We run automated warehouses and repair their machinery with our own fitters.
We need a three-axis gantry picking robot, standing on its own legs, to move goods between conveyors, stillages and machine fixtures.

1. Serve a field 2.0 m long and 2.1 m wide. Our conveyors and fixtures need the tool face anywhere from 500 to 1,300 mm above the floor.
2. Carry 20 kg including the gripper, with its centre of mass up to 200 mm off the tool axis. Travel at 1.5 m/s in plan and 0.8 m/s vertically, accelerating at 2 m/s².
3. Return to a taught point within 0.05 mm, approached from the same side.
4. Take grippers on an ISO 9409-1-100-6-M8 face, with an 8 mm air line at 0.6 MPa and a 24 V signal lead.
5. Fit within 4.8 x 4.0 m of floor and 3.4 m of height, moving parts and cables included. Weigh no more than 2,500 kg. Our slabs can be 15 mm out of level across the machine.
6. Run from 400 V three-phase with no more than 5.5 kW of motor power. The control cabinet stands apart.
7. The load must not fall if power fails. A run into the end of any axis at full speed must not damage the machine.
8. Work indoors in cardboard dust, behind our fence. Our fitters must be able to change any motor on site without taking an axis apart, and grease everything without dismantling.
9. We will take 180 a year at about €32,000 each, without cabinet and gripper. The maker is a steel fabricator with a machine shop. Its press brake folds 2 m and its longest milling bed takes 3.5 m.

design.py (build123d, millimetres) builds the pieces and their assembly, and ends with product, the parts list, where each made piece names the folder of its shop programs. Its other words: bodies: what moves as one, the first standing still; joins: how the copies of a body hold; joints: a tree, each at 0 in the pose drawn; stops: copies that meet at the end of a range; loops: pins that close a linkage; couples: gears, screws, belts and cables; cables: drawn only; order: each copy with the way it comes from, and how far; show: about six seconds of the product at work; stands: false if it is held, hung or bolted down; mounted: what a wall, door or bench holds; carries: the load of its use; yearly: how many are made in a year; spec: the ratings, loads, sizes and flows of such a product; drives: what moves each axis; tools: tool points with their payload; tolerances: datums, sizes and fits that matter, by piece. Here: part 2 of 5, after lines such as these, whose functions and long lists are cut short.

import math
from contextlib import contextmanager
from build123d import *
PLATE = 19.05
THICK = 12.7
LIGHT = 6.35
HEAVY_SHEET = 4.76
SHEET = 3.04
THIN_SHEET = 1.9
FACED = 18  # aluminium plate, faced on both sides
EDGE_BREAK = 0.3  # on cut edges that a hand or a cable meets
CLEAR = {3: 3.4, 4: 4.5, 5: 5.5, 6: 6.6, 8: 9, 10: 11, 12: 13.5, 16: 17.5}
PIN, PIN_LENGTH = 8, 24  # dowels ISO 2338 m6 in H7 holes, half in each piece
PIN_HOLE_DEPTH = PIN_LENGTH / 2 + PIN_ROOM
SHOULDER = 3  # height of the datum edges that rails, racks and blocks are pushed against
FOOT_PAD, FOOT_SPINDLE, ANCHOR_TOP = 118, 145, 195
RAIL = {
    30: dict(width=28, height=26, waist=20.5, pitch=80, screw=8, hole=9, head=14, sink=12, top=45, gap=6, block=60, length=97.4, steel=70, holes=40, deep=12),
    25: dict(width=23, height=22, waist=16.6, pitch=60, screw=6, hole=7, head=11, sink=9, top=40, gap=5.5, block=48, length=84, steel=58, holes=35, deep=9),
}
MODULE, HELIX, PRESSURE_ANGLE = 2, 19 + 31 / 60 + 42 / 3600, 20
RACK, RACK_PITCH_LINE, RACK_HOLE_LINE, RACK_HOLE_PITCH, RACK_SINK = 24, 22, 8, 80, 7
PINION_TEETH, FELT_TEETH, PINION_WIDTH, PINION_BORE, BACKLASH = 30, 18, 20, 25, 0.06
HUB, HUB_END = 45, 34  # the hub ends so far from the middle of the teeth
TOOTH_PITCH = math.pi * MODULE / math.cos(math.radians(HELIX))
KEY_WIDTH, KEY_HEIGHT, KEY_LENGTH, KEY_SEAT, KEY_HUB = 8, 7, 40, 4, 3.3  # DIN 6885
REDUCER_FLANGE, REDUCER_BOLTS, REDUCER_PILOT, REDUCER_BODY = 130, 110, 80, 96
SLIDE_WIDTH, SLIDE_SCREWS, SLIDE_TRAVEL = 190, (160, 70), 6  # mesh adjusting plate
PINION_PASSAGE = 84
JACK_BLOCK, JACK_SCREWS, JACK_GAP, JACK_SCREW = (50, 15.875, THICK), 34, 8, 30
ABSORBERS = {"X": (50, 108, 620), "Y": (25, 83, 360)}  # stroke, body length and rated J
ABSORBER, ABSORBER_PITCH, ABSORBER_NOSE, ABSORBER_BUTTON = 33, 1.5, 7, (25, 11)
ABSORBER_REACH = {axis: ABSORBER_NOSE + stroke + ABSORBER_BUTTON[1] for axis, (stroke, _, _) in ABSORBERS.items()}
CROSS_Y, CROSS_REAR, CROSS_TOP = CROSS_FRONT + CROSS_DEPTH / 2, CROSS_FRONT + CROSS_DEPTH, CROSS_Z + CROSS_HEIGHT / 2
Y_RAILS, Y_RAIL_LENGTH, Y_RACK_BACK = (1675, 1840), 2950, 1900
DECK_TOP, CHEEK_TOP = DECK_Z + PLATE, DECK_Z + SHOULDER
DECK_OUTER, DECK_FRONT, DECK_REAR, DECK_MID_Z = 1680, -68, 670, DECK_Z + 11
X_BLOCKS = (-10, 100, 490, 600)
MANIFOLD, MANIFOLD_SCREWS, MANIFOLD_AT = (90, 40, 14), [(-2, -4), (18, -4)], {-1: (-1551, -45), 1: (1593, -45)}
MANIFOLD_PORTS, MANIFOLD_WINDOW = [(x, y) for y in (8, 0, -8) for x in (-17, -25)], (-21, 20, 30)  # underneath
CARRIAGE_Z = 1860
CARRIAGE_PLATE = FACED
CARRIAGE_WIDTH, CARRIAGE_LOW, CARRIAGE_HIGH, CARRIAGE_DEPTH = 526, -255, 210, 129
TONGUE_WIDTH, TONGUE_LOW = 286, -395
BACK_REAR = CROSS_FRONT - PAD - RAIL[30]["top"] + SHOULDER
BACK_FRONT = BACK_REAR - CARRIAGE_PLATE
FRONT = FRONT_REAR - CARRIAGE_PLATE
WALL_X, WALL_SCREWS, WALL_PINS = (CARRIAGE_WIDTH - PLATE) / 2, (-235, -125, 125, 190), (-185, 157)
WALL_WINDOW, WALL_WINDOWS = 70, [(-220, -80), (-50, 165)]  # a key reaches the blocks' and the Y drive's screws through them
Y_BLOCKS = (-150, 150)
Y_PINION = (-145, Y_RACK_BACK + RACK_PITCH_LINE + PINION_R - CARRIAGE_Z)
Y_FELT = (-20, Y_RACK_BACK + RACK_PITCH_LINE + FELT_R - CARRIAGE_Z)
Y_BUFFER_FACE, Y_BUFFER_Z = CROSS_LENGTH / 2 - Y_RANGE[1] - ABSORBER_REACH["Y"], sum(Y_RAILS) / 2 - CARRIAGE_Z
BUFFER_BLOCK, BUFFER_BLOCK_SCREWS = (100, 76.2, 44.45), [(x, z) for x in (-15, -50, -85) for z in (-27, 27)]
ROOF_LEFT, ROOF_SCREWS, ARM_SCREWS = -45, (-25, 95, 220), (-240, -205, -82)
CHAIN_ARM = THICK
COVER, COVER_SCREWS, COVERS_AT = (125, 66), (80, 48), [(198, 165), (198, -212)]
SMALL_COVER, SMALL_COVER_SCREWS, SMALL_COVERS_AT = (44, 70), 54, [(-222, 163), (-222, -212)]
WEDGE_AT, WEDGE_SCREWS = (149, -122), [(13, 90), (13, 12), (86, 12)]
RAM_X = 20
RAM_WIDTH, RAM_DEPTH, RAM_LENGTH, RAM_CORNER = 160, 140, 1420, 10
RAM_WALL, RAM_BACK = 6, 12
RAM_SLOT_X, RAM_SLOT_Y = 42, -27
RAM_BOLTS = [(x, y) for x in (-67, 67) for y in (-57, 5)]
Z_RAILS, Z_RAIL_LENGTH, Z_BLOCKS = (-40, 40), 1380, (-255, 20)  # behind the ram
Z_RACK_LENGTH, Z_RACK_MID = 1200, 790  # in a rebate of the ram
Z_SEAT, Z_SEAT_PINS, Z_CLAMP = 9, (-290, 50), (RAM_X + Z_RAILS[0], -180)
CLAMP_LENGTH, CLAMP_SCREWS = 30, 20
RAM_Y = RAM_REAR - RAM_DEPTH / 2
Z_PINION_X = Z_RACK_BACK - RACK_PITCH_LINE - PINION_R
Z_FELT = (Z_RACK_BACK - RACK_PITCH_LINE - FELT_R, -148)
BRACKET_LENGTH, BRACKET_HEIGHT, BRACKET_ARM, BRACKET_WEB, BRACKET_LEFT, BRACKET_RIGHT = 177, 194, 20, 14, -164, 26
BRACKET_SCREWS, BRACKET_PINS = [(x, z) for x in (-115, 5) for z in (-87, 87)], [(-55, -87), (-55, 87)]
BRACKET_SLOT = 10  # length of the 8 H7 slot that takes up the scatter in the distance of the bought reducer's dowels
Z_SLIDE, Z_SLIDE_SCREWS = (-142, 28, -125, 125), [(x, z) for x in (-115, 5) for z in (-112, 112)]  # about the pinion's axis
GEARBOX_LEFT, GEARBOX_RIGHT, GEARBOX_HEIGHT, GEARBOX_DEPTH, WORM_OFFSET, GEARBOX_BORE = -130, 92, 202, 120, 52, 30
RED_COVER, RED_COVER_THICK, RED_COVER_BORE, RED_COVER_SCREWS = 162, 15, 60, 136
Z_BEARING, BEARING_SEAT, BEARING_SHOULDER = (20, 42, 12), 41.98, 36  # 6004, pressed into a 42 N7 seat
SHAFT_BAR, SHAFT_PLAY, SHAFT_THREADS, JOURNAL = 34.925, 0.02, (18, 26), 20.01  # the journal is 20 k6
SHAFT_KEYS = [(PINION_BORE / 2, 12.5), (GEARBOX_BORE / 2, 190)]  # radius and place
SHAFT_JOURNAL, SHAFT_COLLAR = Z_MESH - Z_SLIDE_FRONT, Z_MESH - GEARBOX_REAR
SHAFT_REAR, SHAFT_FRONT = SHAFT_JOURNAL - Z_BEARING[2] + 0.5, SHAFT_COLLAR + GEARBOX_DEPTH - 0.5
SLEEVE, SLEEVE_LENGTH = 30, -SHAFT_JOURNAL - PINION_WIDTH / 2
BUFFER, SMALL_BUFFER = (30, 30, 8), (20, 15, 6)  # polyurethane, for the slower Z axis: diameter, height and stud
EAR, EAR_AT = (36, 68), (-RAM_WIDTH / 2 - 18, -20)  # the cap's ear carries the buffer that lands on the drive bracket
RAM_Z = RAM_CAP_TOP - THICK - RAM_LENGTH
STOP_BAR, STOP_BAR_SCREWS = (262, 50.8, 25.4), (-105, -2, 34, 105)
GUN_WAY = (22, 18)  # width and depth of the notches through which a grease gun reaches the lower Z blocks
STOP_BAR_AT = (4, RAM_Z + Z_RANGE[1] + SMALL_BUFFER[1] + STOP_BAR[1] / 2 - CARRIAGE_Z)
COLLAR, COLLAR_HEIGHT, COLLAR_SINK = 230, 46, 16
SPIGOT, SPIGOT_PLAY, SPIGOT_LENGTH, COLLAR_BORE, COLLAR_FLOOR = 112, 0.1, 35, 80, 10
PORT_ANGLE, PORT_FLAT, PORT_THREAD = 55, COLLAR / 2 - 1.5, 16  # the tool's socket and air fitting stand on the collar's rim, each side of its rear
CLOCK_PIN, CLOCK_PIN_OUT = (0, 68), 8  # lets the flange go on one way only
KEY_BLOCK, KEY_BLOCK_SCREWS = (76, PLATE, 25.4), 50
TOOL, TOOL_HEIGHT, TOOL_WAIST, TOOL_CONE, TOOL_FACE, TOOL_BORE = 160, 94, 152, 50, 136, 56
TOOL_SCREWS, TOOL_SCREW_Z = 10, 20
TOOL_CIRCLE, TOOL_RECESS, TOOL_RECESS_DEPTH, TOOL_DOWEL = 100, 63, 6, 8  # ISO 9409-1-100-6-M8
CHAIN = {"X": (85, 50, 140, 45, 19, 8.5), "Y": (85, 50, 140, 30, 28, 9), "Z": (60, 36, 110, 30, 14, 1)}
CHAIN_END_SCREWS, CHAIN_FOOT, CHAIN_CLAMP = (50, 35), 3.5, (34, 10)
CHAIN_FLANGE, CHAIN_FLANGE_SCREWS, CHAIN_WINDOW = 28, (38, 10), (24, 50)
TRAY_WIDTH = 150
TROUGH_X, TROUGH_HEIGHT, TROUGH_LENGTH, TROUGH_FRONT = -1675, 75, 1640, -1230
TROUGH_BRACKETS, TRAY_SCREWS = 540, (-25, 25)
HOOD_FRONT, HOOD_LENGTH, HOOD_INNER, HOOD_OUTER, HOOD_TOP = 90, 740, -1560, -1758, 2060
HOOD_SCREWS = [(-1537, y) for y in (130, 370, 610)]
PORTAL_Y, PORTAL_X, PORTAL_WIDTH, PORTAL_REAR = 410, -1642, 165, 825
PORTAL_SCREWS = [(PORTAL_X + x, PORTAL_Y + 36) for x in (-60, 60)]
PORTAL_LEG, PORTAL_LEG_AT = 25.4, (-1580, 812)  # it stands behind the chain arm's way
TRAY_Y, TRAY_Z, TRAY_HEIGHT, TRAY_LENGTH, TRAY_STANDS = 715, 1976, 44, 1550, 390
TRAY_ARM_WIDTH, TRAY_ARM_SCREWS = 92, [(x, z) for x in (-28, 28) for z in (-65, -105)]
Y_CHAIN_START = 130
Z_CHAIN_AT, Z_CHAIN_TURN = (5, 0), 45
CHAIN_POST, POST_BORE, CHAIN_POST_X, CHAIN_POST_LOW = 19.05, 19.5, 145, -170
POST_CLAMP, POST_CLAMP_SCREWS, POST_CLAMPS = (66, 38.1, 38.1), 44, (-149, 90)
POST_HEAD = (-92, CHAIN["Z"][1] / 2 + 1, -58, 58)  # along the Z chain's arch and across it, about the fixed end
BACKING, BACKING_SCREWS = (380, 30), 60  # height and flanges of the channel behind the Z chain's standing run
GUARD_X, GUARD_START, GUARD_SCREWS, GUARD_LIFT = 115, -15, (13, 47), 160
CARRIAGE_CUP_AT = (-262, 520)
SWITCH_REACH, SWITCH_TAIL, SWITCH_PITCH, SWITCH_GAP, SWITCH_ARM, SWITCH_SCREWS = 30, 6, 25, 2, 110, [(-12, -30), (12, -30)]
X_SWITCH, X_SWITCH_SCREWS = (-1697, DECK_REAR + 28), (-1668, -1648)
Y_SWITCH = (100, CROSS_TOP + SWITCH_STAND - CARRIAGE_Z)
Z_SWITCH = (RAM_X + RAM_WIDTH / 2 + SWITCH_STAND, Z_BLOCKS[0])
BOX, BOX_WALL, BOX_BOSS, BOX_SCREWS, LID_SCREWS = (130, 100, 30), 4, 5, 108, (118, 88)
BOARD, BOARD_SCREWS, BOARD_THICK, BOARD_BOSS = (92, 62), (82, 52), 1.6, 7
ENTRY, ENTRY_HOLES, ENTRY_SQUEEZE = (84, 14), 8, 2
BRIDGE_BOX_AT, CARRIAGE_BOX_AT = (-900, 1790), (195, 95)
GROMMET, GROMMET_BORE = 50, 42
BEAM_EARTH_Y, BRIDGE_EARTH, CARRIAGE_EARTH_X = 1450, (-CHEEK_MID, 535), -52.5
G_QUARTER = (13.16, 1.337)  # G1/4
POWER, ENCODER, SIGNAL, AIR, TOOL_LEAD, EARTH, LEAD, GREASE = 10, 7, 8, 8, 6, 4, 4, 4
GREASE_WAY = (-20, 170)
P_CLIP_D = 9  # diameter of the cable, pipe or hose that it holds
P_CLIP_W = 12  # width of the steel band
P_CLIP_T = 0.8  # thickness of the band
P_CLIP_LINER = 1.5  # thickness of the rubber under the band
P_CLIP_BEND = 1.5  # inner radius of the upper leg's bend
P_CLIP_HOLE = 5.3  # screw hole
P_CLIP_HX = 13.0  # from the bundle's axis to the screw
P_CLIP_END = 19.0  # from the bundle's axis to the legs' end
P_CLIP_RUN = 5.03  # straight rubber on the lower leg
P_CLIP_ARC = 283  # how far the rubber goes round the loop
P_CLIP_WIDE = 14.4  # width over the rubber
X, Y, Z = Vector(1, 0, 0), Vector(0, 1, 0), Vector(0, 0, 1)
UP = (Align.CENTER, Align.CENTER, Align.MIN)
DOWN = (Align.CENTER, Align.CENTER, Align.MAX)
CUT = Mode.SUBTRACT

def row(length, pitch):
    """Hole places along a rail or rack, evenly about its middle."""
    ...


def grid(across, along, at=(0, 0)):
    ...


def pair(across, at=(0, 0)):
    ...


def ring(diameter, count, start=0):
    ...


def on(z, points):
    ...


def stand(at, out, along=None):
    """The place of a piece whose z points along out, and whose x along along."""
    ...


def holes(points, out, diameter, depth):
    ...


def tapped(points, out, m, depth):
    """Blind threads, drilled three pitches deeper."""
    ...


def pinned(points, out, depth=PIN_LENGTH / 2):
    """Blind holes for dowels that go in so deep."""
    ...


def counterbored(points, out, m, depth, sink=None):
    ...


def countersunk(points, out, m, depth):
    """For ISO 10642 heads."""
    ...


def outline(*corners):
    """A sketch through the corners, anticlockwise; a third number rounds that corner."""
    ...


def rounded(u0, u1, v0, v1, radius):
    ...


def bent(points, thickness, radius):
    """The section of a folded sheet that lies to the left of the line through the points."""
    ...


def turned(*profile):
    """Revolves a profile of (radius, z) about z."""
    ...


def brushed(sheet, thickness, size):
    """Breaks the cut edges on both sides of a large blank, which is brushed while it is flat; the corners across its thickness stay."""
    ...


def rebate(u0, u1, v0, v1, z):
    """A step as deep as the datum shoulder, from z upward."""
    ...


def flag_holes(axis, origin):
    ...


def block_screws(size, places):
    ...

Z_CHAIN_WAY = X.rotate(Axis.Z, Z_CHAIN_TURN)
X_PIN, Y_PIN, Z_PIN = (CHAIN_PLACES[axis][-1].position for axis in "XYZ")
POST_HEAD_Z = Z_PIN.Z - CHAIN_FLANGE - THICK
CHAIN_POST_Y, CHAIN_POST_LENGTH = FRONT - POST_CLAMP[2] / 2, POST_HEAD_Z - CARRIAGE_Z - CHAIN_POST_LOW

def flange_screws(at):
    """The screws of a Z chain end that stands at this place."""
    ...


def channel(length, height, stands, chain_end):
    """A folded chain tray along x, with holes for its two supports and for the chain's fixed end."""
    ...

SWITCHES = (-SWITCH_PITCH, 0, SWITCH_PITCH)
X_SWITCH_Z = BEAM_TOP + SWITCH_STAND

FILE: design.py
def make_switch_plate():
    """An angle on the left deck's rear edge; the origin lies on that edge, level with the switches' nuts."""
    reach, high = X_SWITCH[1] - DECK_REAR, DECK_MID_Z - X_SWITCH_Z
    with BuildPart() as plate:
        section = bent([(0, high + 7), (0, -HEAVY_SHEET), (reach + 14, -HEAVY_SHEET)], HEAVY_SHEET, 5.5)
        extrude(Plane.YZ.offset(-SWITCH_PITCH - 14) * section, amount=2 * SWITCH_PITCH + 48)
        holes([(x, reach, 0) for x in SWITCHES], Z, 12, HEAVY_SHEET)
        holes([(x - X_SWITCH[0], HEAVY_SHEET, high) for x in X_SWITCH_SCREWS], Y, CLEAR[5], HEAVY_SHEET)
    return plate.part


def make_chain_hood(edge=EDGE_BREAK):
    """Reaches from the left deck over the trough; the origin lies on the deck, at the middle of its web."""
    high, wide, mid = HOOD_TOP - DECK_TOP, HOOD_OUTER - HOOD_INNER, Vector(HOOD_INNER, HOOD_FRONT + HOOD_LENGTH / 2)
    with BuildPart() as hood:
        section = bent([(wide + SHEET, high - 30), (wide + SHEET, high - SHEET), (-SHEET, high - SHEET), (-SHEET, 0), (36, 0)], SHEET, 3.5)
        extrude(Plane.XZ * section, amount=HOOD_LENGTH / 2, both=True)
        brushed(hood, SHEET, edge)
        holes([p - mid for p in on(SHEET, HOOD_SCREWS)], Z, CLEAR[6], SHEET)
        holes([p - mid for p in on(high, PORTAL_SCREWS)], Z, CLEAR[5], SHEET)
        holes([p - mid for p in on(high, [PORTAL_LEG_AT])], Z, CLEAR[8], SHEET)
    return hood.part


PORTAL_HEIGHT = X_PIN.Z + CHAIN["X"][1] / 2 - HOOD_TOP


def make_chain_portal(edge=EDGE_BREAK):
    """The open frame on the hood: two front legs and the top, under whose rear end the X chain's moving end hangs."""
    high, deep, mid = PORTAL_HEIGHT + LIGHT, PORTAL_REAR - PORTAL_Y, Vector(PORTAL_X, PORTAL_Y)
    hang = X_PIN.Y - CHAIN_END_SCREWS[0] - PORTAL_Y
    with BuildPart() as portal:
        extrude(Plane.YZ * bent([(deep, high), (0, high), (0, 0), (48, 0)], LIGHT, 8), amount=PORTAL_WIDTH / 2, both=True)
        extrude(Plane.XZ * rounded(-54, 54, 30, high - 45, 4), amount=-LIGHT, mode=CUT)
        extrude(Plane.XZ * rounded(-30, 10, high - 38, high - 30, 3), amount=-LIGHT, mode=CUT)
        with BuildSketch(Plane.XY.offset(high)):
            with Locations((0, 120), (0, 280)):
                RectangleRounded(108, 125, 4)
        extrude(amount=-LIGHT, mode=CUT)
        brushed(portal, LIGHT, edge)
        holes([p - mid for p in on(LIGHT, PORTAL_SCREWS)], Z, 5, LIGHT)
        holes([p - mid for p in on(high, [PORTAL_LEG_AT])], Z, CLEAR[8], LIGHT)
        holes([(TROUGH_X - PORTAL_X + x * CHAIN_END_SCREWS[1], hang, high) for x in (-1, 1)], Z, 5, LIGHT)
    return portal.part


def make_portal_leg():
    with BuildPart() as leg:
        Box(PORTAL_LEG, PORTAL_LEG, PORTAL_HEIGHT, align=UP)
        tapped([(0, 0, PORTAL_HEIGHT)], Z, 8, 16)
        tapped([(0, 0, 0)], -Z, 8, 16)
    return leg.part


def make_tray(edge=EDGE_BREAK):
    with BuildPart() as tray:
        add(channel(TRAY_LENGTH, TRAY_HEIGHT, TRAY_STANDS, Y_CHAIN_START - TRAY_LENGTH / 2))
        holes([(x, TRAY_WIDTH / 2, 30) for x in row(TRAY_LENGTH, 2 * CHAIN["Y"][0])], Y, 6, TRAY_WIDTH)  # for cable ties
        brushed(tray, THIN_SHEET, edge)
    return tray.part


def make_tray_arm(edge=EDGE_BREAK):
    """The origin lies on the cross beam's rear face, level with the tray's underside."""
    reach = TRAY_Y - CROSS_REAR
    with BuildPart() as arm:
        extrude(Plane.YZ * bent([(reach + TRAY_WIDTH / 2, 0), (0, 0), (0, -120)], LIGHT, 11), amount=TRAY_ARM_WIDTH / 2, both=True)
        brushed(arm, LIGHT, edge)
        holes([(x, LIGHT, z) for x, z in TRAY_ARM_SCREWS], Y, CLEAR[6], LIGHT)
        holes([(0, reach + y, 0) for y in TRAY_SCREWS], Z, 5, LIGHT)
    return arm.part


def make_junction_box():
    length, width, height = BOX
    u, v, post, r = length / 2 - BOX_WALL, width / 2 - BOX_WALL, 8, 7
    with BuildPart() as box:
        with BuildSketch():
            RectangleRounded(length, width, 6)
        extrude(amount=height)
        with BuildSketch(Plane.XY.offset(BOX_WALL)):
            Rectangle(2 * u, 2 * v)
            with Locations(*grid(2 * u, 2 * v)):
                Circle(post, mode=CUT)
            fillet(vertices(), r)
        extrude(amount=height, mode=CUT)
        with Locations(*on(BOX_WALL, grid(*BOARD_SCREWS))):
            Cylinder(BOARD_BOSS / 2, BOX_BOSS, align=UP)
        with Locations((0, width / 2, height)):
            Box(ENTRY[0], 2 * BOX_WALL, ENTRY[1], align=DOWN, mode=CUT)
        holes(on(BOX_WALL + BOX_BOSS, grid(*BOARD_SCREWS)), Z, 3, BOX_WALL + BOX_BOSS)
        tapped(on(height, grid(*LID_SCREWS)), Z, 4, 10)
        holes(on(BOX_WALL, pair(BOX_SCREWS)), Z, CLEAR[5], BOX_WALL)
    return box.part


def make_box_lid():
    with BuildPart() as lid:
        with BuildSketch():
            RectangleRounded(*BOX[:2], 6)
        extrude(amount=SHEET)
        holes(on(SHEET, grid(*LID_SCREWS)), Z, CLEAR[4], SHEET)
    return lid.part


def make_terminal_board():
    with BuildPart() as board:  # gathers the switches' and the tool's signals
        Box(*BOARD, BOARD_THICK, align=UP)
        holes(on(BOARD_THICK, grid(*BOARD_SCREWS)), Z, 3.2, BOARD_THICK)
    return board.part


# Carriage: the plates are drawn as seen from the front, with their rear face on z = 0

WALL_HOLES, WALL_PIN_HOLES = ([(x, z) for x in (-WALL_X, WALL_X) for z in heights] for heights in (WALL_SCREWS, WALL_PINS))
Y_BLOCK_PLACES = [(x, z - CARRIAGE_Z) for x in Y_BLOCKS for z in Y_RAILS]
Z_BLOCK_PLACES = [(RAM_X + x, z) for z in Z_BLOCKS for x in Z_RAILS]
Z_GUIDE_HOLES, Z_SEAT_PIN_HOLES = block_screws(25, Z_BLOCK_PLACES) + grid(CLAMP_SCREWS, CLAMP_SCREWS, Z_CLAMP), [(RAM_X, z) for z in Z_SEAT_PINS]
Y_JACK_AT = (Y_PINION[0], Y_PINION[1] - REDUCER_FLANGE / 2 - JACK_GAP - JACK_BLOCK[1] / 2)
Z_JACK_AT = (Z_PINION_X + Z_SLIDE[0] - JACK_GAP - JACK_BLOCK[1] / 2, 0)
BUFFER_BLOCK_HOLES = [(end * (Y_BUFFER_FACE + x), Y_BUFFER_Z + z) for end in (-1, 1) for x, z in BUFFER_BLOCK_SCREWS]
# The back plate's seats for the Y blocks: it hangs on the lower pair by a shoulder, and the upper pair floats until it is screwed tight
Y_SEATS = [(z - CARRIAGE_Z - RAIL[30]["block"] / 2 - SLIDE_TRAVEL - 2, z - CARRIAGE_Z + RAIL[30]["block"] / 2 + over) for z, over in zip(Y_RAILS, (0, 10))]
COVER_HOLES = [p for at in COVERS_AT for p in grid(*COVER_SCREWS, at)]
SMALL_COVER_HOLES = [(x, z + v) for x, z in SMALL_COVERS_AT for v, _ in pair(SMALL_COVER_SCREWS)]
WEDGE_HOLES = [(WEDGE_AT[0] + x, WEDGE_AT[1] + z) for x, z in WEDGE_SCREWS]
Z_BLOCK_SINK = 10


def make_back_plate():
    t, half = CARRIAGE_PLATE, CARRIAGE_WIDTH / 2
    with BuildPart() as plate:
        extrude(rounded(-half, half, CARRIAGE_LOW, CARRIAGE_HIGH, 6), amount=t)
        extrude(rounded(-90, 90, -200, -10, 30), amount=t, mode=CUT)
        with BuildSketch():  # open to the top, so that the Y drive lifts out with the front plate in place
            with Locations((Y_PINION[0], CARRIAGE_HIGH)):
                SlotCenterToCenter(2 * (CARRIAGE_HIGH - Y_PINION[1]), PINION_PASSAGE, rotation=90)
        extrude(amount=t, mode=CUT)
        for seat in Y_SEATS:
            rebate(-half, half, *seat, 0)
        holes(on(t, [GREASE_WAY]), Z, CLEAR[8], t)
        holes(on(t, WALL_PIN_HOLES), Z, PIN, t)
        counterbored(on(t, block_screws(30, Y_BLOCK_PLACES) + BUFFER_BLOCK_HOLES), Z, 8, t)
        counterbored(on(0, WALL_HOLES), -Z, 8, t)
        holes(on(t, grid(*SLIDE_SCREWS, Y_PINION)), Z, 8, t)
        holes(on(t, [Y_FELT]), Z, 10, t)
        holes(on(t, pair(JACK_SCREWS, Y_JACK_AT) + [(Y_SWITCH[0] + x, Y_SWITCH[1] + z) for x, z in SWITCH_SCREWS]), Z, 5, t)
        tapped([(x, CARRIAGE_HIGH, t / 2) for x in (*ROOF_SCREWS, *ARM_SCREWS, CARRIAGE_EARTH_X)], Y, 6, 14)
    return plate.part


def make_front_plate():
    t, half, tongue = CARRIAGE_PLATE, CARRIAGE_WIDTH / 2, TONGUE_WIDTH / 2
    with BuildPart() as plate:
        extrude(outline((-half, CARRIAGE_LOW, 8), (-tongue, CARRIAGE_LOW, 15), (-tongue, TONGUE_LOW, 8), (tongue, TONGUE_LOW, 8), (tongue, CARRIAGE_LOW, 15),
                        (half, CARRIAGE_LOW, 8), (half, CARRIAGE_HIGH, 6), (-half, CARRIAGE_HIGH, 6)), amount=t)
        with BuildSketch():  # inspection windows under the black covers
            with Locations(*COVERS_AT):
                RectangleRounded(56, 30, 8)
            with Locations(*SMALL_COVERS_AT, (WEDGE_AT[0] + 45, WEDGE_AT[1] + 36)):
                Circle(14)
        extrude(amount=t, mode=CUT)
        holes([(Z_PINION_X, 0, t)], Z, BEARING_SHOULDER, t)  # room for the pinion shaft's screw
        counterbored(on(t, WALL_HOLES), Z, 8, t)
        counterbored(on(0, Z_GUIDE_HOLES), -Z, 6, t, Z_BLOCK_SINK)
        holes(on(t, WALL_PIN_HOLES + Z_SEAT_PIN_HOLES), Z, PIN, t)
        holes(on(t, [(Z_PINION_X + x, z) for x, z in Z_SLIDE_SCREWS]), Z, 8, t)
        holes([(Z_JACK_AT[0], z, t) for z, _ in pair(JACK_SCREWS)], Z, 5, t)
        holes(on(t, [Z_FELT]), Z, 10, t)
        holes(on(t, [(STOP_BAR_AT[0] + x, STOP_BAR_AT[1]) for x in STOP_BAR_SCREWS]), Z, 8, t)
        holes(on(t, [p for z in POST_CLAMPS for p in pair(POST_CLAMP_SCREWS, (CHAIN_POST_X, z))]), Z, 6, t)
        holes(on(t, COVER_HOLES + SMALL_COVER_HOLES + WEDGE_HOLES), Z, 4, t)
        tapped([(x, CARRIAGE_HIGH, t / 2) for x in ROOF_SCREWS], Y, 6, 14)
        tapped([(CHAIN_POST_X, CARRIAGE_HIGH, t / 2)], Y, 10, 22)  # for an eye bolt, as on the drive bracket
    return plate.part


def wall_outline(stock=0):
    """x runs from the back plate to the front plate, y upward."""
    with BuildSketch() as wall:
        add(outline((-stock, CARRIAGE_LOW), (CARRIAGE_DEPTH + stock, CARRIAGE_LOW), (CARRIAGE_DEPTH + stock, CARRIAGE_HIGH), (-stock, CARRIAGE_HIGH)))
        for low, high in WALL_WINDOWS:
            add(rounded((CARRIAGE_DEPTH - WALL_WINDOW) / 2, (CARRIAGE_DEPTH + WALL_WINDOW) / 2, low, high, 20), mode=CUT)
    return wall.sketch


def make_side_wall():
    with BuildPart() as wall:  # both long edges are milled parallel
        extrude(wall_outline(), amount=PLATE)
        for x, out in ((0, -X), (CARRIAGE_DEPTH, X)):
            tapped([(x, z, PLATE / 2) for z in WALL_SCREWS], out, 8, 20)
            pinned([(x, z, PLATE / 2) for z in WALL_PINS], out)
    return wall.part


ROOF_HOLES = [(x, y) for x in ROOF_SCREWS for y in (FRONT + CARRIAGE_PLATE / 2, BACK_REAR - CARRIAGE_PLATE / 2)]
ARM_HOLES = [(x, BACK_REAR - CARRIAGE_PLATE / 2) for x in ARM_SCREWS]


def make_roof_plate():
    x, y = CARRIAGE_BOX_AT
    with BuildPart() as roof:
        extrude(rounded(ROOF_LEFT, CARRIAGE_WIDTH / 2, FRONT, BACK_REAR, 4), amount=LIGHT)
        extrude(rounded(x - 45, x + 45, y + 56, y + 78, 8), amount=LIGHT, mode=CUT)  # way for the Z switches' cables
        countersunk(on(LIGHT, ROOF_HOLES), Z, 6, LIGHT)
        holes(on(LIGHT, pair(BOX_SCREWS, CARRIAGE_BOX_AT)), Z, 5, LIGHT)
    return roof.part


def make_chain_arm():
    """Reaches from the carriage's top back over the cross beam to the Y chain's moving end; at the left end of the travel it passes behind the cables from the portal."""
    front, rear, left, right, side = BACK_FRONT, TRAY_Y + TRAY_WIDTH / 2, Y_PIN.X - 155, Y_PIN.X - 20, -CARRIAGE_WIDTH / 2
    with BuildPart() as arm:
        extrude(outline((side, front, 5), (-60, front, 5), (-60, 260, 30), (-150, 560, 30), (-150, 625, 15), (right, 625, 10), (right, rear, 10),
                        (left, rear, 10), (left, 560, 30), (side, 490, 30)), amount=CHAIN_ARM)
        extrude(outline((-228, 270, 12), (-115, 270, 12), (-228, 480, 8)), amount=CHAIN_ARM, mode=CUT)
        extrude(rounded(-385, -325, 580, 625, 10), amount=CHAIN_ARM, mode=CUT)
        countersunk(on(CHAIN_ARM, ARM_HOLES), Z, 6, CHAIN_ARM)
        holes([(Y_PIN.X - CHAIN_END_SCREWS[0], TRAY_Y + y * CHAIN_END_SCREWS[1], CHAIN_ARM) for y in (-1, 1)], Z, 5, CHAIN_ARM)
        holes(on(CHAIN_ARM, [CARRIAGE_CUP_AT]), Z, 10, CHAIN_ARM)
    return arm.part


def make_buffer_block():
    """A Y shock absorber stands in its end at x = 0."""
    length, _, thickness = BUFFER_BLOCK
    with BuildPart() as block:
        Box(*BUFFER_BLOCK, align=(Align.MAX, Align.CENTER, Align.MIN))
        holes([(0, 0, thickness / 2)], X, ABSORBER, length)
        tapped(on(0, BUFFER_BLOCK_SCREWS), -Z, 8, 20)
    return block.part


Z_DATUM = RAM_X + Z_RAILS[0] - RAIL[25]["block"] / 2
Z_SEAT_WING, Z_SEAT_NECK = (-125, 135, -312, -187), (-52, 90, 70)


def make_block_seat():
    """One milled seat for the four Z blocks and the rail clamp; the left blocks bear on its shoulder."""
    (left, right, low, step), (near, far, high) = Z_SEAT_WING, Z_SEAT_NECK
    with BuildPart() as seat:
        extrude(outline((left, low, 4), (right, low, 4), (right, step, 4), (far, step, 4), (far, high, 4), (near, high, 4), (near, step, 4), (left, step, 4)), amount=Z_SEAT + SHOULDER)
        rebate(Z_DATUM, right, low, high, Z_SEAT)
        holes(on(Z_SEAT, Z_GUIDE_HOLES), Z, CLEAR[6], Z_SEAT)
        holes(on(Z_SEAT, Z_SEAT_PIN_HOLES), Z, PIN, Z_SEAT)
        holes([(Z_SWITCH[0] + x, Z_SWITCH[1] + z, Z_SEAT) for z, x in SWITCH_SCREWS], Z, 5, Z_SEAT)
    return seat.part


GUN_WAYS = [RAM_X + x - STOP_BAR_AT[0] for x in Z_RAILS]


def make_stop_bar():
    with BuildPart() as bar:  # its buffer meets the collar at the top of the stroke
        Box(*STOP_BAR, align=UP)
        with Locations(*[(x, 0, STOP_BAR[2]) for x in GUN_WAYS]):
            Box(GUN_WAY[0], STOP_BAR[1], GUN_WAY[1], align=DOWN, mode=CUT)
        counterbored([(x, 0, STOP_BAR[2]) for x in STOP_BAR_SCREWS], Z, 8, STOP_BAR[2])
        tapped([(RAM_X - STOP_BAR_AT[0], -STOP_BAR[1] / 2, STOP_BAR[2] / 2)], -Y, 6, 14)
    return bar.part


BRACKET_SECTION = [
    (BRACKET_LEFT, -BRACKET_HEIGHT / 2, 10), (BRACKET_RIGHT, -BRACKET_HEIGHT / 2, 2), (BRACKET_RIGHT, BRACKET_ARM - BRACKET_HEIGHT / 2, 2),
    (BRACKET_LEFT + BRACKET_WEB, BRACKET_ARM - BRACKET_HEIGHT / 2, 8), (BRACKET_LEFT + BRACKET_WEB, BRACKET_HEIGHT / 2 - BRACKET_ARM, 8),
    (BRACKET_RIGHT, BRACKET_HEIGHT / 2 - BRACKET_ARM, 2), (BRACKET_RIGHT, BRACKET_HEIGHT / 2, 2), (BRACKET_LEFT, BRACKET_HEIGHT / 2, 10)]

def make_drive_bracket():
    """A channel that stands on the Z slide plate beside the ram and carries the Z reducer; z is the pinion shaft's axis."""
    with BuildPart() as bracket:
        extrude(outline(*BRACKET_SECTION), amount=BRACKET_LENGTH)
        for z, out in ((0, -Z), (BRACKET_LENGTH, Z)):
            tapped(on(z, BRACKET_SCREWS), out, 8, 22)
        pinned(on(0, BRACKET_PINS), -Z)
        pinned(on(BRACKET_LENGTH, BRACKET_PINS[:1]), Z)  # the hole places the reducer, and the slot clocks it
        with BuildSketch(Plane.XY.offset(BRACKET_LENGTH)):
            with Locations(BRACKET_PINS[1]):
                SlotOverall(BRACKET_SLOT, PIN, rotation=90)
        extrude(amount=-PIN_HOLE_DEPTH, mode=CUT)
        holes([(BRACKET_PINS[1][0], BRACKET_HEIGHT / 2, 130)], Y, 10, BRACKET_ARM)  # for an eye bolt
    return bracket.part


def make_z_slide_plate():
    """Carries the pinion shaft's bearing, the drive bracket and so the whole Z drive, and slides toward the rack to set the mesh."""
    with BuildPart() as plate:
        with BuildSketch():
            add(rounded(*Z_SLIDE, 6))
            with Locations(*Z_SLIDE_SCREWS):
                SlotCenterToCenter(SLIDE_TRAVEL * 2, CLEAR[8], mode=CUT)
        extrude(amount=FACED)
        holes([(0, 0, FACED)], Z, BEARING_SEAT, Z_BEARING[2])
        holes([(0, 0, FACED)], Z, BEARING_SHOULDER, FACED)
        counterbored(on(0, BRACKET_SCREWS), -Z, 8, FACED)
        holes(on(FACED, BRACKET_PINS), Z, PIN, FACED)
    return plate.part


def keyway(radius, z):
    """A closed keyway on the +x side of a shaft along z."""
    with BuildSketch(Plane(origin=(radius - KEY_SEAT, 0, z), x_dir=Z, z_dir=X)) as slot:
        SlotOverall(KEY_LENGTH, KEY_WIDTH)
    extrude(slot.sketch, amount=KEY_SEAT + 1, mode=CUT)


JOURNAL_R, SEAT_R, STUB_R = JOURNAL / 2, (PINION_BORE - SHAFT_PLAY) / 2, (GEARBOX_BORE - SHAFT_PLAY) / 2
SHAFT_REAR_END = [(JOURNAL_R - 1, SHAFT_REAR), (JOURNAL_R, SHAFT_REAR + 1), (JOURNAL_R, 0.5 - PINION_WIDTH / 2), (SEAT_R - 0.5, 0.5 - PINION_WIDTH / 2),
                  (SEAT_R, 1 - PINION_WIDTH / 2), (SEAT_R, HUB_END), (SHAFT_BAR / 2, HUB_END)]
SHAFT_FRONT_END = [(STUB_R - 1, SHAFT_FRONT), (STUB_R, SHAFT_FRONT - 1), (STUB_R, SHAFT_COLLAR), (SHAFT_BAR / 2, SHAFT_COLLAR)]


def make_pinion_shaft():
    """Runs from the Z reducer's hollow shaft past the ram to a bearing in the Z slide plate; z = 0 is the pinion's middle."""
    with BuildPart() as shaft:
        turned((0, SHAFT_REAR), *SHAFT_REAR_END, *SHAFT_FRONT_END[::-1], (0, SHAFT_FRONT))
        for key in SHAFT_KEYS:
            keyway(*key)
        tapped([(0, 0, SHAFT_REAR)], -Z, 8, SHAFT_THREADS[0])
        tapped([(0, 0, SHAFT_FRONT)], Z, 12, SHAFT_THREADS[1])
    return shaft.part


SLEEVE_BORE = Z_BEARING[0] + 0.5


def make_shaft_sleeve():
    with BuildPart() as sleeve:  # its narrow end bears on the bearing's inner ring
        turned((SLEEVE_BORE / 2, 0), (SLEEVE / 2, 0), (SLEEVE / 2, SLEEVE_LENGTH - 2), (SLEEVE / 2 - 2, SLEEVE_LENGTH), (SLEEVE_BORE / 2, SLEEVE_LENGTH))
    return sleeve.part


def make_reducer_cover():
    r, bore, t = RED_COVER / 2, RED_COVER_BORE / 2, RED_COVER_THICK
    with BuildPart() as cover:
        turned((bore, 0), (r, 0), (r, t - 3), (r - 3, t), (bore + 4, t), (bore, t - 4))
        counterbored(on(t, ring(RED_COVER_SCREWS, 6, 30)), Z, 6, t)
    return cover.part


def make_service_cover():
    with BuildPart() as cover:
        with BuildSketch():
            RectangleRounded(*COVER, 3)
        extrude(amount=THIN_SHEET)
        holes(on(THIN_SHEET, grid(*COVER_SCREWS)), Z, CLEAR[4], THIN_SHEET)
    return cover.part


def make_small_cover():
    with BuildPart() as cover:
        with BuildSketch():
            RectangleRounded(*SMALL_COVER, 5)
        extrude(amount=THIN_SHEET)
        holes([(0, v, THIN_SHEET) for v, _ in pair(SMALL_COVER_SCREWS)], Z, CLEAR[4], THIN_SHEET)
    return cover.part


def make_wedge_cover():
    with BuildPart() as cover:
        extrude(outline((0, 0, 3), (112, 0, 3), (112, 58, 3), (75, 58, 10), (0, 124, 3)), amount=THIN_SHEET)
        holes(on(THIN_SHEET, WEDGE_SCREWS), Z, CLEAR[4], THIN_SHEET)
    return cover.part


def make_switch_bracket():
    """Its foot lies on z = 0; the switches point along -y."""
    with BuildPart() as bracket:
        extrude(Plane.YZ * bent([(-42, 0), (0, 0), (0, SWITCH_ARM + SWITCH_PITCH + 15)], HEAVY_SHEET, 5.5), amount=22, both=True)
        holes(on(HEAVY_SHEET, SWITCH_SCREWS), Z, CLEAR[5], HEAVY_SHEET)
        holes([(0, 0, SWITCH_ARM + z) for z in SWITCHES], Y, 12, HEAVY_SHEET)
    return bracket.part


def make_chain_post():
    with BuildPart() as post:
        Cylinder(CHAIN_POST / 2, CHAIN_POST_LENGTH, align=UP)
        tapped([(0, 0, CHAIN_POST_LENGTH)], Z, 8, 16)
    return post.part


def make_post_clamp():
    length, height, depth = POST_CLAMP
    with BuildPart() as clamp:
        Box(length, height, depth, align=UP)
        holes([(0, height / 2, depth / 2)], Y, POST_BORE, height)
        holes([(0, 0, depth)], Z, 6, depth / 2)
        counterbored(on(depth, pair(POST_CLAMP_SCREWS)), Z, 6, depth)
    return clamp.part


Z_FOOT = stand((Z_PIN.X, Z_PIN.Y, POST_HEAD_Z), Z, Z_CHAIN_WAY)
POST_ON_HEAD = Plane(Z_FOOT).to_local_coords(Vector(CHAIN_POST_X, CHAIN_POST_Y, POST_HEAD_Z + THICK))
GUARD = Z_FOOT * Pos(GUARD_START, POST_HEAD[2], 0) * Rot(0, 0, 180)
BACKING_HOLES = [Vector(POST_HEAD[1], y, THICK / 2) for y, _ in pair(BACKING_SCREWS)]


def make_post_head():
    """Carries the Z chain's fixed end; the origin lies under that end, and x runs along the arch."""
    across, along = CHAIN_FLANGE_SCREWS
    with BuildPart() as head:
        extrude(rounded(*POST_HEAD, 6), amount=THICK)
        with BuildSketch():  # way for the tool's lead and tube
            RectangleRounded(*CHAIN_WINDOW, 8)
        extrude(amount=THICK, mode=CUT)
        countersunk([POST_ON_HEAD], Z, 8, THICK)
        holes(on(THICK, [(along, across), (-along, -across)]), Z, 5, THICK)
        tapped([(GUARD_START - x, POST_HEAD[2], THICK / 2) for x in GUARD_SCREWS], -Y, 5, 10)
        tapped(BACKING_HOLES, X, 5, 10)
    return head.part


def make_chain_backing(edge=EDGE_BREAK):
    """A channel on the post's head, against which the Z chain's standing run leans; the origin is the head's."""
    (height, flange), (_, back, near, far) = BACKING, POST_HEAD
    with BuildPart() as backing:
        extrude(bent([(back - flange, far), (back, far), (back, near), (back - flange, near)], SHEET, 3.5), amount=height)
        with BuildSketch(Plane.YZ.offset(back)):  # windows between the links' crossbars
            with Locations(*[(0, z) for z in range(100, height - 30, CHAIN["Z"][0])]):
                SlotOverall(76, 30)
        extrude(amount=SHEET, mode=CUT)
        brushed(backing, SHEET, edge)
        holes([p + X * SHEET for p in BACKING_HOLES], X, CLEAR[5], SHEET)
    return backing.part


def make_ram_guard():
    """Runs from the post's head beside the Z chain's way and round the ram's corner, and keeps the chain from swinging aside at the bottom of the stroke."""
    lift, height, flat, start = GUARD_LIFT, 48, 60, GUARD.position
    first = (start.X - GUARD_X) / Z_CHAIN_WAY.X
    second = start.Y - first * Z_CHAIN_WAY.Y - (RAM_Y - RAM_DEPTH / 2 - 12)
    corner = X * first + X.rotate(Axis.Z, 90 - Z_CHAIN_TURN) * second
    tip = corner + X.rotate(Axis.Z, -Z_CHAIN_TURN) * 56
    with BuildPart() as guard:
        extrude(bent([(0, 0), (first, 0), corner, tip], SHEET, 3.5), amount=lift + height)
        extrude(Plane.XZ * outline((flat, 0), (2 * first, 0), (2 * first, lift), (flat, lift, 25)), amount=first, both=True, mode=CUT)
        holes([(x, SHEET, THICK / 2) for x in GUARD_SCREWS], Y, CLEAR[5], SHEET)
    return guard.part


# Ram

def ram_section(stock=0):
    """The extrusion: a T-slot each side and two in front, and bosses for the end screws. The rack's rebate and the rails' lands and shoulders have stock for milling."""
    w, d, wall, half = RAM_WIDTH / 2, RAM_DEPTH / 2, RAM_WALL, RAIL[25]["width"] / 2
    slots = [Plane((x, -d, 0), x_dir=X) for x in (-RAM_SLOT_X, RAM_SLOT_X)] + [Plane((side * w, RAM_SLOT_Y, 0), x_dir=Y * side) for side in (-1, 1)]
    with BuildSketch() as void:
        add(outline((wall - w, wall - d), (w - wall, wall - d), (w - wall, d - RAM_BACK), (RACK + 8 - w, d - RAM_BACK), (RACK + 8 - w, d - RACK - RAM_BACK), (wall - w, d - RACK - RAM_BACK)))
        with Locations(*slots):
            Rectangle(30, 36, mode=CUT)
        with Locations(*[(x + math.copysign(3, x), y) for x, y in RAM_BOLTS]):
            Rectangle(26, 20, mode=CUT)
        fillet(void.vertices(), 1.5)
    with BuildSketch() as section:
        add(outline((-w, -d, RAM_CORNER), (w, -d, RAM_CORNER), (w, d - 1, RAM_CORNER), (RACK - stock - w, d - 1), (RACK - stock - w, d - RACK + stock), (-w, d - RACK + stock)))
        for x in Z_RAILS:
            inward = -math.copysign(1, x)
            with Locations((x, d + stock)):
                Rectangle(2 * half + 4, 3, align=(Align.CENTER, Align.MAX))
            with Locations((x + inward * (half + 3 - stock / 2), d + SHOULDER)):
                Rectangle(6 + stock, 2 * SHOULDER, align=(Align.CENTER, Align.MAX))
        add(void.sketch, mode=CUT)
        with Locations(*slots):
            add(outline((-5, -1), (5, -1), (5, 4), (9, 4, 1), (9, 12, 2), (-9, 12, 2), (-9, 4, 1), (-5, 4)), mode=CUT)
    return section.sketch


def make_ram():
    w, d = RAM_WIDTH / 2, RAM_DEPTH / 2
    with BuildPart() as ram:
        extrude(ram_section(), amount=RAM_LENGTH)
        holes([(x, d, RAM_LENGTH / 2 + z) for x in Z_RAILS for z in row(Z_RAIL_LENGTH, RAIL[25]["pitch"])], Y, 6, RAM_BACK)
        holes([(RACK - RACK_HOLE_LINE - w, d - RACK, Z_RACK_MID + z) for z in row(Z_RACK_LENGTH, RACK_HOLE_PITCH)], Y, 6, RAM_BACK)
        tapped(flag_holes("Z", Vector(RAM_X, RAM_Y, RAM_Z)), X, 4, 9)
        holes([(0, -d, KEY_BLOCK[2] / 2)], -Y, 6, RAM_WALL)
        tapped(on(RAM_LENGTH, RAM_BOLTS), Z, 8, 24)
        tapped(on(0, RAM_BOLTS), -Z, 8, 24)
    return ram.part


def make_ram_cap():
    w, d, r, (x, y), (out, half) = RAM_WIDTH / 2, RAM_DEPTH / 2, RAM_CORNER, EAR_AT, (size / 2 for size in EAR)
    with BuildPart() as cap:
        extrude(outline((-w, -d, r), (w, -d, r), (w, d, r), (-w, d, r), (-w, y + half, 5), (x - out, y + half, r), (x - out, y - half, r), (-w, y - half, 5)), amount=THICK)
        with BuildSketch():  # way for the tool's lead and tube
            with Locations(Z_CHAIN_AT):
                RectangleRounded(*CHAIN_WINDOW, 8, rotation=Z_CHAIN_TURN)
        extrude(amount=THICK, mode=CUT)
        countersunk(on(THICK, RAM_BOLTS), Z, 8, THICK)
        holes(on(THICK, flange_screws(Z_CHAIN_AT)), Z, 5, THICK)
        holes(on(THICK, [EAR_AT]), Z, BUFFER[2], THICK)
    return cap.part


KEY_BLOCK_AT = (0, -(RAM_DEPTH + KEY_BLOCK[1]) / 2)
TOOL_SCREW_WAYS = [Vector(p) for p in ring(2, TOOL_SCREWS, 90)]
COLLAR_FOOT = -COLLAR_HEIGHT - SPIGOT_LENGTH
SIGNAL_WAY, AIR_WAY = Y.rotate(Axis.Z, PORT_ANGLE), Y.rotate(Axis.Z, -PORT_ANGLE)
SPIGOT_R = (SPIGOT - SPIGOT_PLAY) / 2
COLLAR_SPIGOT = [(SPIGOT_R - 1, COLLAR_FOOT), (SPIGOT_R, COLLAR_FOOT + 1), (SPIGOT_R, -COLLAR_HEIGHT), (COLLAR / 2 - 2, -COLLAR_HEIGHT), (COLLAR / 2, 2 - COLLAR_HEIGHT)]


def collar_port(way, radius=PORT_FLAT):
    return way * radius - Z * (COLLAR_HEIGHT / 2)


def make_collar():
    """Its top (z = 0) lies against the ram's foot."""
    with BuildPart() as collar:
        turned((0, COLLAR_FOOT), *COLLAR_SPIGOT, (COLLAR / 2, -2), (COLLAR / 2 - 2, 0), (COLLAR_BORE / 2, 0),
               (COLLAR_BORE / 2, COLLAR_FOOT + COLLAR_FLOOR), (0, COLLAR_FOOT + COLLAR_FLOOR))
        counterbored(on(-COLLAR_HEIGHT, RAM_BOLTS), -Z, 8, COLLAR_HEIGHT, COLLAR_SINK)
        tapped(on(0, pair(KEY_BLOCK_SCREWS, KEY_BLOCK_AT)), Z, 6, 14)
        for way in TOOL_SCREW_WAYS:
            holes([way * (SPIGOT / 2) - Z * (COLLAR_HEIGHT + TOOL_SCREW_Z)], way, 6, (SPIGOT - COLLAR_BORE) / 2 + 1)
        for way, d, drill in ((SIGNAL_WAY, 16, 14.5), (AIR_WAY, G_QUARTER[0], 11.8)):
            with Locations(stand(collar_port(way), way, Z)):
                Box(COLLAR_HEIGHT, COLLAR_HEIGHT, 5, align=UP, mode=CUT)
            holes([collar_port(way)], way, d, PORT_THREAD)
            holes([collar_port(way)], way, drill, PORT_FLAT - COLLAR_BORE / 2 + 1)
        pinned(on(-COLLAR_HEIGHT, [CLOCK_PIN]), -Z, PIN_LENGTH - CLOCK_PIN_OUT)
    return collar.part


def make_key_block():
    with BuildPart() as block:  # clocks the collar on the ram
        Box(*KEY_BLOCK, align=UP)
        counterbored(on(KEY_BLOCK[2], pair(KEY_BLOCK_SCREWS)), Z, 6, KEY_BLOCK[2])
        counterbored([(0, -KEY_BLOCK[1] / 2, KEY_BLOCK[2] / 2)], -Y, 6, KEY_BLOCK[1])
    return block.part


TOOL_OUTSIDE = [(TOOL_FACE / 2, 0), (TOOL_WAIST / 2, TOOL_CONE), (TOOL / 2 - 1, TOOL_CONE), (TOOL / 2, TOOL_CONE + 1)]
TOOL_SOCKET = [(SPIGOT / 2 + 1, TOOL_HEIGHT), (SPIGOT / 2, TOOL_HEIGHT - 1), (SPIGOT / 2, TOOL_HEIGHT - SPIGOT_LENGTH - 1), (TOOL_BORE / 2, TOOL_HEIGHT - SPIGOT_LENGTH - 1)]
TOOL_PILOT = [(TOOL_RECESS / 2 + 0.5, 0), (TOOL_RECESS / 2, 0.5), (TOOL_RECESS / 2, TOOL_RECESS_DEPTH), (TOOL_BORE / 2, TOOL_RECESS_DEPTH)]


def make_tool_flange():
    """The face on z = 0 is ISO 9409-1-100-6-M8."""
    with BuildPart() as flange:
        turned(*TOOL_OUTSIDE, (TOOL / 2, TOOL_HEIGHT), *TOOL_SOCKET, *TOOL_PILOT[::-1])
        tapped(on(0, ring(TOOL_CIRCLE, 6, 30)), -Z, 8, 16)
        holes([(TOOL_CIRCLE / 2, 0, 0)], -Z, TOOL_DOWEL, 10)
        pinned(on(TOOL_HEIGHT, [CLOCK_PIN]), Z, CLOCK_PIN_OUT)
        for way in TOOL_SCREW_WAYS:
            countersunk([way * (TOOL / 2) + Z * (TOOL_HEIGHT - TOOL_SCREW_Z)], way, 6, (TOOL - SPIGOT) / 2 + 1)
    return flange.part


# Bought: screws, nuts, washers, pins

def hexagon(across_flats, z0, z1, mode=Mode.ADD):
    with BuildSketch(Plane.XY.offset(z0)) as section:
        RegularPolygon(across_flats / 2, 6, major_radius=False)
    extrude(section.sketch, amount=z1 - z0, mode=mode)


def rod(diameter, z0, z1, mode=Mode.ADD, place=Location()):
    with Locations(place * Pos(0, 0, z0)):
        Cylinder(diameter / 2, z1 - z0, align=UP, mode=mode)


def shank(m, length):
    return [(0, -length), (m / 2 - 0.5, -length), (m / 2, 0.5 - length)]


def make_cap_screw(m, length):
    head, key = {3: (5.5, 2.5), 4: (7, 3), 5: (8.5, 4), 6: (10, 5), 8: (13, 6), 10: (16, 8), 12: (18, 10), 16: (24, 14)}[m]
    with BuildPart() as screw:
        turned(*shank(m, length), (m / 2, 0), (head / 2, 0), (head / 2, m), (0, m))
        hexagon(key, 0.45 * m, m, CUT)
    return screw.part


def make_button_screw(m, length):
    head, height, key = {4: (7.6, 2.2, 2.5), 5: (9.5, 2.75, 3), 6: (10.5, 3.3, 4), 8: (14, 4.4, 5), 10: (17.5, 5.5, 6)}[m]
    with BuildPart() as screw:
        turned(*shank(m, length), (m / 2, 0), (head / 2, 0), (0.45 * head, 0.4 * height), (0.65 * key, height), (0, height))
        hexagon(key, 0.4 * height, height, CUT)
    return screw.part


def make_countersunk_screw(m, length):
    with BuildPart() as screw:
        turned(*shank(m, length), (m / 2, -0.62 * m), (1.12 * m, 0), (0, 0))
        hexagon({4: 2.5, 5: 3, 6: 4, 8: 5}[m], -0.4 * m, 0, CUT)
    return screw.part


def make_set_screw(m, length):
    with BuildPart() as screw:
        turned(*shank(m, length), (m / 2, 0), (0, 0))
        hexagon(m / 2, -3, 0, CUT)
    return screw.part


def make_nut(m, across_flats, height, flange=0):
    with BuildPart() as nut:
        hexagon(across_flats, 0, height)
        if flange:
            turned((0, 0), (flange / 2, 0), (flange / 2, 8), (across_flats / 2 - 1, 11), (0, 11))
        rod(m, 0, height, CUT)
    return nut.part


def make_washer(bore, outside, thickness):
    with BuildPart() as washer:
        rod(outside, 0, thickness)
        rod(bore, 0, thickness, CUT)
    return washer.part


def make_dowel(diameter, length):
    with BuildPart() as pin:
        rod(diameter, 0, length)
        chamfer(pin.edges().filter_by(GeomType.CIRCLE), diameter / 10)
    return pin.part


def make_key():
    with BuildPart() as key:
        with BuildSketch():
            SlotOverall(KEY_LENGTH, KEY_WIDTH)
        extrude(amount=KEY_HEIGHT)
    return key.part


# Bought: feet, buffers, lubricators, switches, connectors

def make_levelling_foot():
    with BuildPart() as foot:  # a hollow M30 spindle, through which the anchor passes
        turned((10.5, 0), (FOOT_PAD / 2, 0), (FOOT_PAD / 2, 8, 3), (FOOT_PAD / 2 - 22, 19, 20), (20, 22), (20, 28), (15, 28), (15, FOOT_SPINDLE), (10.5, FOOT_SPINDLE))
    return foot.part


def make_anchor_stud():
    with BuildPart() as stud:  # drawn from the floor up; its bonded length lies in the slab
        turned((0, 0), (10, 0), (10, ANCHOR_TOP - 14), (4, ANCHOR_TOP), (0, ANCHOR_TOP))
    return stud.part


def make_buffer(diameter, height, m):
    with BuildPart() as buffer:
        turned(*shank(m, 1.5 * m), (m / 2, 0), (diameter / 2, 0), (diameter / 2, height, 3), (0, height))
    return buffer.part


def make_absorber_body(axis):
    tail = ABSORBER_NOSE - ABSORBERS[axis][1]
    with BuildPart() as body:  # threaded all along, with its lock ring on z = 0
        rod(ABSORBER, tail, ABSORBER_NOSE)
        rod(40, 0, 6.5)
        rod(10.05, tail + 10, ABSORBER_NOSE, CUT)
    return body.part


def make_absorber_plunger(axis):
    (diameter, height), reach = ABSORBER_BUTTON, ABSORBER_REACH[axis]
    with BuildPart() as plunger:  # drawn right out, where its spring holds it
        turned((0, -30), (5, -30), (5, reach - height), (diameter / 2, reach - height), (diameter / 2, reach, 2), (0, reach))
    return plunger.part


def make_p_clip_band():
    r, b = P_CLIP_D / 2 + P_CLIP_LINER + P_CLIP_T / 2, P_CLIP_BEND + P_CLIP_T / 2  # to the middle of the band: the loop, the upper leg's bend
    zl, zu = r + P_CLIP_T / 2, 1.5 * P_CLIP_T + 0.2
    fall = math.asin((zl - zu - b) / (r + b))
    xb = (r + b) * math.cos(fall)
    deg = math.degrees(fall)
    with BuildPart() as band:
        with BuildLine(Plane.XZ) as path:
            Line((P_CLIP_END, P_CLIP_T / 2), (0, P_CLIP_T / 2))
            CenterArc((0, zl), r, -90, -270 - deg)
            CenterArc((xb, zu + b), b, 180 - deg, 90 + deg)
            Line((xb, zu), (P_CLIP_END, zu))
        with BuildSketch(Plane(origin=(P_CLIP_END, 0, P_CLIP_T / 2), x_dir=(0, 1, 0), z_dir=(-1, 0, 0))):
            Rectangle(P_CLIP_W, P_CLIP_T)
        sweep(path=path.line)
        with Locations((P_CLIP_HX, 0)):
            Cylinder(P_CLIP_HOLE / 2, 10, mode=Mode.SUBTRACT)
        fillet(band.edges().filter_by(Axis.Z).group_by(Axis.X)[-1], 0.4 * P_CLIP_W)  # the legs' rounded ends
    return band.part


def make_p_clip_liner():
    r = P_CLIP_D / 2 + P_CLIP_LINER  # the band's inside
    zl = r + P_CLIP_T
    with BuildPart() as liner:
        with BuildSketch(Plane.YZ) as channel:  # a channel that grips the band's edges
            with Locations((0, (P_CLIP_T + P_CLIP_LINER - 0.8) / 2)):
                Rectangle(P_CLIP_WIDE, P_CLIP_T + P_CLIP_LINER + 0.8)
            with Locations((0, P_CLIP_T / 2)):
                Rectangle(P_CLIP_W + 0.1, P_CLIP_T + 0.1, mode=Mode.SUBTRACT)
            with Locations((0, -0.5)):
                Rectangle(P_CLIP_W - 4, 1.2, mode=Mode.SUBTRACT)
        extrude(amount=P_CLIP_RUN)
        revolve(channel.sketch, axis=Axis((0, 0, zl), (0, 1, 0)), revolution_arc=P_CLIP_ARC)
        split(bisect_by=Plane.XY)  # the screw presses the lips flat on the face below
    return liner.part


def make_lubricator(diameter, height, base, stem=0):
    """A single-point grease cartridge on an M10 stud, whose end takes a 4 mm tube."""
    r = diameter / 2
    foot = [(8, 0), (8, stem), (r, stem + 6)] if stem else [(base / 2, 0), (base / 2, 7), (r, 9)] if base > diameter else [(r, 0)]
    with BuildPart() as cup:
        turned(*shank(10, 9), (5, 0), *foot, (r, height, 4), (0, height))
    return cup.part


def make_grease_manifold(inlets):
    with BuildPart() as block:  # four metered outlets and the inlets, each a push-in port for 4 mm tube
        with BuildSketch():
            RectangleRounded(*MANIFOLD[:2], 8)
        extrude(amount=MANIFOLD[2])
        counterbored(on(MANIFOLD[2], MANIFOLD_SCREWS), Z, 5, MANIFOLD[2])
        holes(on(0, MANIFOLD_PORTS[:len(X_BLOCKS) + inlets]), -Z, GREASE, 9)
    return block.part


def make_grease_nipple():
    with BuildPart() as nipple:  # a bulkhead nipple, whose inner end is a push-in port for 4 mm tube
        turned(*shank(10, 16), (5, 0), (2.5, 0), (2.5, 7), (3.2, 8), (2.2, 10), (0, 10))
        hexagon(11, 0, 4)
        rod(GREASE, -16, -6, CUT)
        rod(2, -6, 10, CUT)
    return nipple.part


def make_grease_fitting():
    with BuildPart() as fitting:  # push-in, for 4 mm tube
        rod(6, -7, 0)
        hexagon(10, 0, 12)
        rod(GREASE, 2, 12, CUT)
        rod(2.5, -7, 2, CUT)
    return fitting.part


def make_proximity_switch():
    with BuildPart() as switch:  # M12 x 1, with its lock nut on z = 0
        rod(12, -SWITCH_REACH, SWITCH_TAIL)
        hexagon(17, 0, 4)
    return switch.part


def make_panel_socket(thread, flange, nose):
    """A keyed round connector, screwed into a panel from the front."""
    with BuildPart() as socket:
        rod(thread, -14, 0)
        hexagon(flange, 0, 5)
        rod(nose, 5, 20)
        rod(nose - 4, 8, 20, CUT)
        with Locations((nose / 2 - 2, 0, 8)):
            Box(2.5, 2, 12, align=UP)
    return socket.part


def make_air_bulkhead():
    with BuildPart() as fitting:  # takes an 8 mm tube at each end
        rod(G_QUARTER[0], -14, 0)
        hexagon(16, 0, 5.5)
        rod(13.8, 5.5, 20)
        rod(8.1, -14, 20, CUT)
    return fitting.part


def make_plug(thread, length):
    """A keyed cable plug whose coupling nut screws onto a motor's socket."""
    r = thread / 2
    with BuildPart() as plug:
        turned((r, -10), (r + 2.5, -10), (r + 2.5, 8), (r + 1, 9), (r + 1, length - 10), (0.6 * r, length), (0, length), (0, 0), (r, 0))
    return plug.part


def make_grommet(wall):
    r, bore = GROMMET / 2, GROMMET_BORE / 2
    with BuildPart() as grommet:
        turned((bore, -wall - 2), (r + 1, -wall - 2), (r + 2.5, -wall), (r, -wall), (r, 0), (r + 4, 0), (r + 3, 2.5), (bore, 2.5))
    return grommet.part


ENTRY_PLACES = [(k - (ENTRY_HOLES - 1) / 2) * 10 for k in range(ENTRY_HOLES)]


def make_cable_entry(*diameters):
    with BuildPart() as strip:  # sits in the junction box's notch, and the lid squeezes it round the cables; ways that aren't used stay shut
        Box(ENTRY[0], BOX_WALL, ENTRY[1] + ENTRY_SQUEEZE, align=UP)
        with Locations((0, BOX_WALL / 2 + 1, -2), (0, -BOX_WALL / 2 - 1, -2)):
            Box(ENTRY[0] + 4, 2, ENTRY[1] + 2, align=UP)
        for x, d in zip(ENTRY_PLACES, diameters):
            holes([(x, BOX_WALL, ENTRY[1] / 2)], Y, d, 2 * BOX_WALL)
    return strip.part


# Bought: rails, blocks, racks, pinions

def rail_section(size, play=0):
    s = RAIL[size]
    w, n, h = s["width"] / 2 + play, s["waist"] / 2 + play, s["height"]
    half = [(w, -play), (w, 0.45 * h), (n, 0.58 * h), (n, 0.68 * h), (w, 0.8 * h), (w, 0.95 * h + play), (w - 0.05 * h, h + play)]
    return Plane.YZ * outline(*half, *[(-u, v) for u, v in half[::-1]])


def rail_holes(size, length):
    return [(x, 0) for x in row(length, RAIL[size]["pitch"])]


def make_rail(size, length):
    s = RAIL[size]
    with BuildPart() as rail:
        extrude(rail_section(size), amount=length / 2, both=True)
        holes(on(s["height"], rail_holes(size, length)), Z, s["head"], s["sink"])
        holes(on(s["height"], rail_holes(size, length)), Z, s["hole"], s["height"])
    return rail.part


def make_guide_block(size):
    """The rail's underside lies on z = 0."""
    s = RAIL[size]
    with BuildPart() as block:
        with Locations((0, 0, s["gap"])):
            Box(s["steel"], s["block"], s["top"] - s["gap"], align=UP)
            Box(s["length"], s["block"] - 2, s["top"] - s["gap"] - 2, align=UP)  # ball return caps with their wipers
        rod(5, 0, 5, place=stand((s["length"] / 2, 0, s["top"] - 8), X))  # grease nipple
        extrude(rail_section(size, 0.08), amount=s["length"], both=True, mode=CUT)
        holes(on(s["top"], block_screws(size, [(0, 0)])), Z, s["screw"], s["deep"])
    return block.part


def make_rail_clamp():
    """Is shut by hand, and holds the ram at any height while the Z motor or its brake is changed; the rail's underside lies on z = 0."""
    s, reach = RAIL[25], 115
    with BuildPart() as clamp:
        with Locations((0, 0, s["gap"])):
            Box(CLAMP_LENGTH, s["block"], s["top"] - s["gap"], align=UP)
        rod(10, 0, reach, place=stand((0, 0, 20), Y))
        rod(18, reach, reach + 20, place=stand((0, 0, 20), Y))
        rod(9, 0, 65, place=stand((0, reach + 12, 20), X))
        extrude(rail_section(25, 0.2), amount=CLAMP_LENGTH, both=True, mode=CUT)
        holes(on(s["top"], grid(CLAMP_SCREWS, CLAMP_SCREWS)), Z, s["screw"], s["deep"])
    return clamp.part


TRANSVERSE_ANGLE = math.atan(math.tan(math.radians(PRESSURE_ANGLE)) / math.cos(math.radians(HELIX)))
LEAN = math.tan(math.radians(HELIX))


def rack_holes(length):
    return [Vector(x, RACK, RACK_HOLE_LINE) for x in row(length, RACK_HOLE_PITCH)]


def make_rack(length):
    """Right-handed; its back lies on z = 0, its seat on y = 0, and a gap at x = 0 in its middle plane."""
    slope, root, count = math.tan(TRANSVERSE_ANGLE), RACK_PITCH_LINE - 1.25 * MODULE, int(length / 2 / TOOTH_PITCH) + 2
    narrow, wide = TOOTH_PITCH / 4 - 1.25 * MODULE * slope, TOOTH_PITCH / 4 + MODULE * slope
    teeth = [(k * TOOTH_PITCH + u, v) for k in range(-count, count + 1) for u, v in ((-wide, RACK), (-narrow, root), (narrow, root), (wide, RACK))]
    side = Face(Wire.make_polygon([(u - LEAN * RACK / 2, 0, v) for u, v in [(teeth[0][0], 0), *teeth, (teeth[-1][0], 0)]]))
    with BuildPart() as rack:
        add(Solid.extrude(side, Vector(LEAN * RACK, RACK, 0)))
        with Locations((-length / 2 - 20, 0, 0), (length / 2 + 20, 0, 0)):
            Box(40, 4 * RACK, 4 * RACK, mode=CUT)
        counterbored(rack_holes(length), Y, 6, RACK, RACK_SINK)
    return rack.part


def helical_wheel(teeth):
    """Left-handed involute teeth about z; one tooth points along +x in the middle plane, z = 0."""
    r = teeth * TOOTH_PITCH / (2 * math.pi)
    base, tip, root, twist = r * math.cos(TRANSVERSE_ANGLE), r + MODULE, r - 1.25 * MODULE, -PINION_WIDTH * LEAN / r

    def involute(angle):
        return math.tan(angle) - angle

    def flank(radius, centre, hand):
        half = (TOOTH_PITCH / 2 - BACKLASH) / (2 * r) + involute(TRANSVERSE_ANGLE) - involute(math.acos(min(base / radius, 1)))
        return Vector(radius * math.cos(centre + hand * half), radius * math.sin(centre + hand * half), -PINION_WIDTH / 2)

    edges, step = [], 2 * math.pi / teeth
    for k in range(teeth):
        centre = k * step - twist / 2
        up, down = ([flank(q, centre, hand) for q in (root, r - 0.5 * MODULE, r + 0.25 * MODULE, tip)] for hand in (-1, 1))
        edges += [Edge.make_spline(up), Edge.make_line(up[-1], down[-1]), Edge.make_spline(down[::-1]), Edge.make_line(down[0], flank(root, centre + step, -1))]
    return Solid.extrude_linear_with_rotation(Face(Wire(edges)), (0, 0, -PINION_WIDTH / 2), (0, 0, PINION_WIDTH), math.degrees(twist))
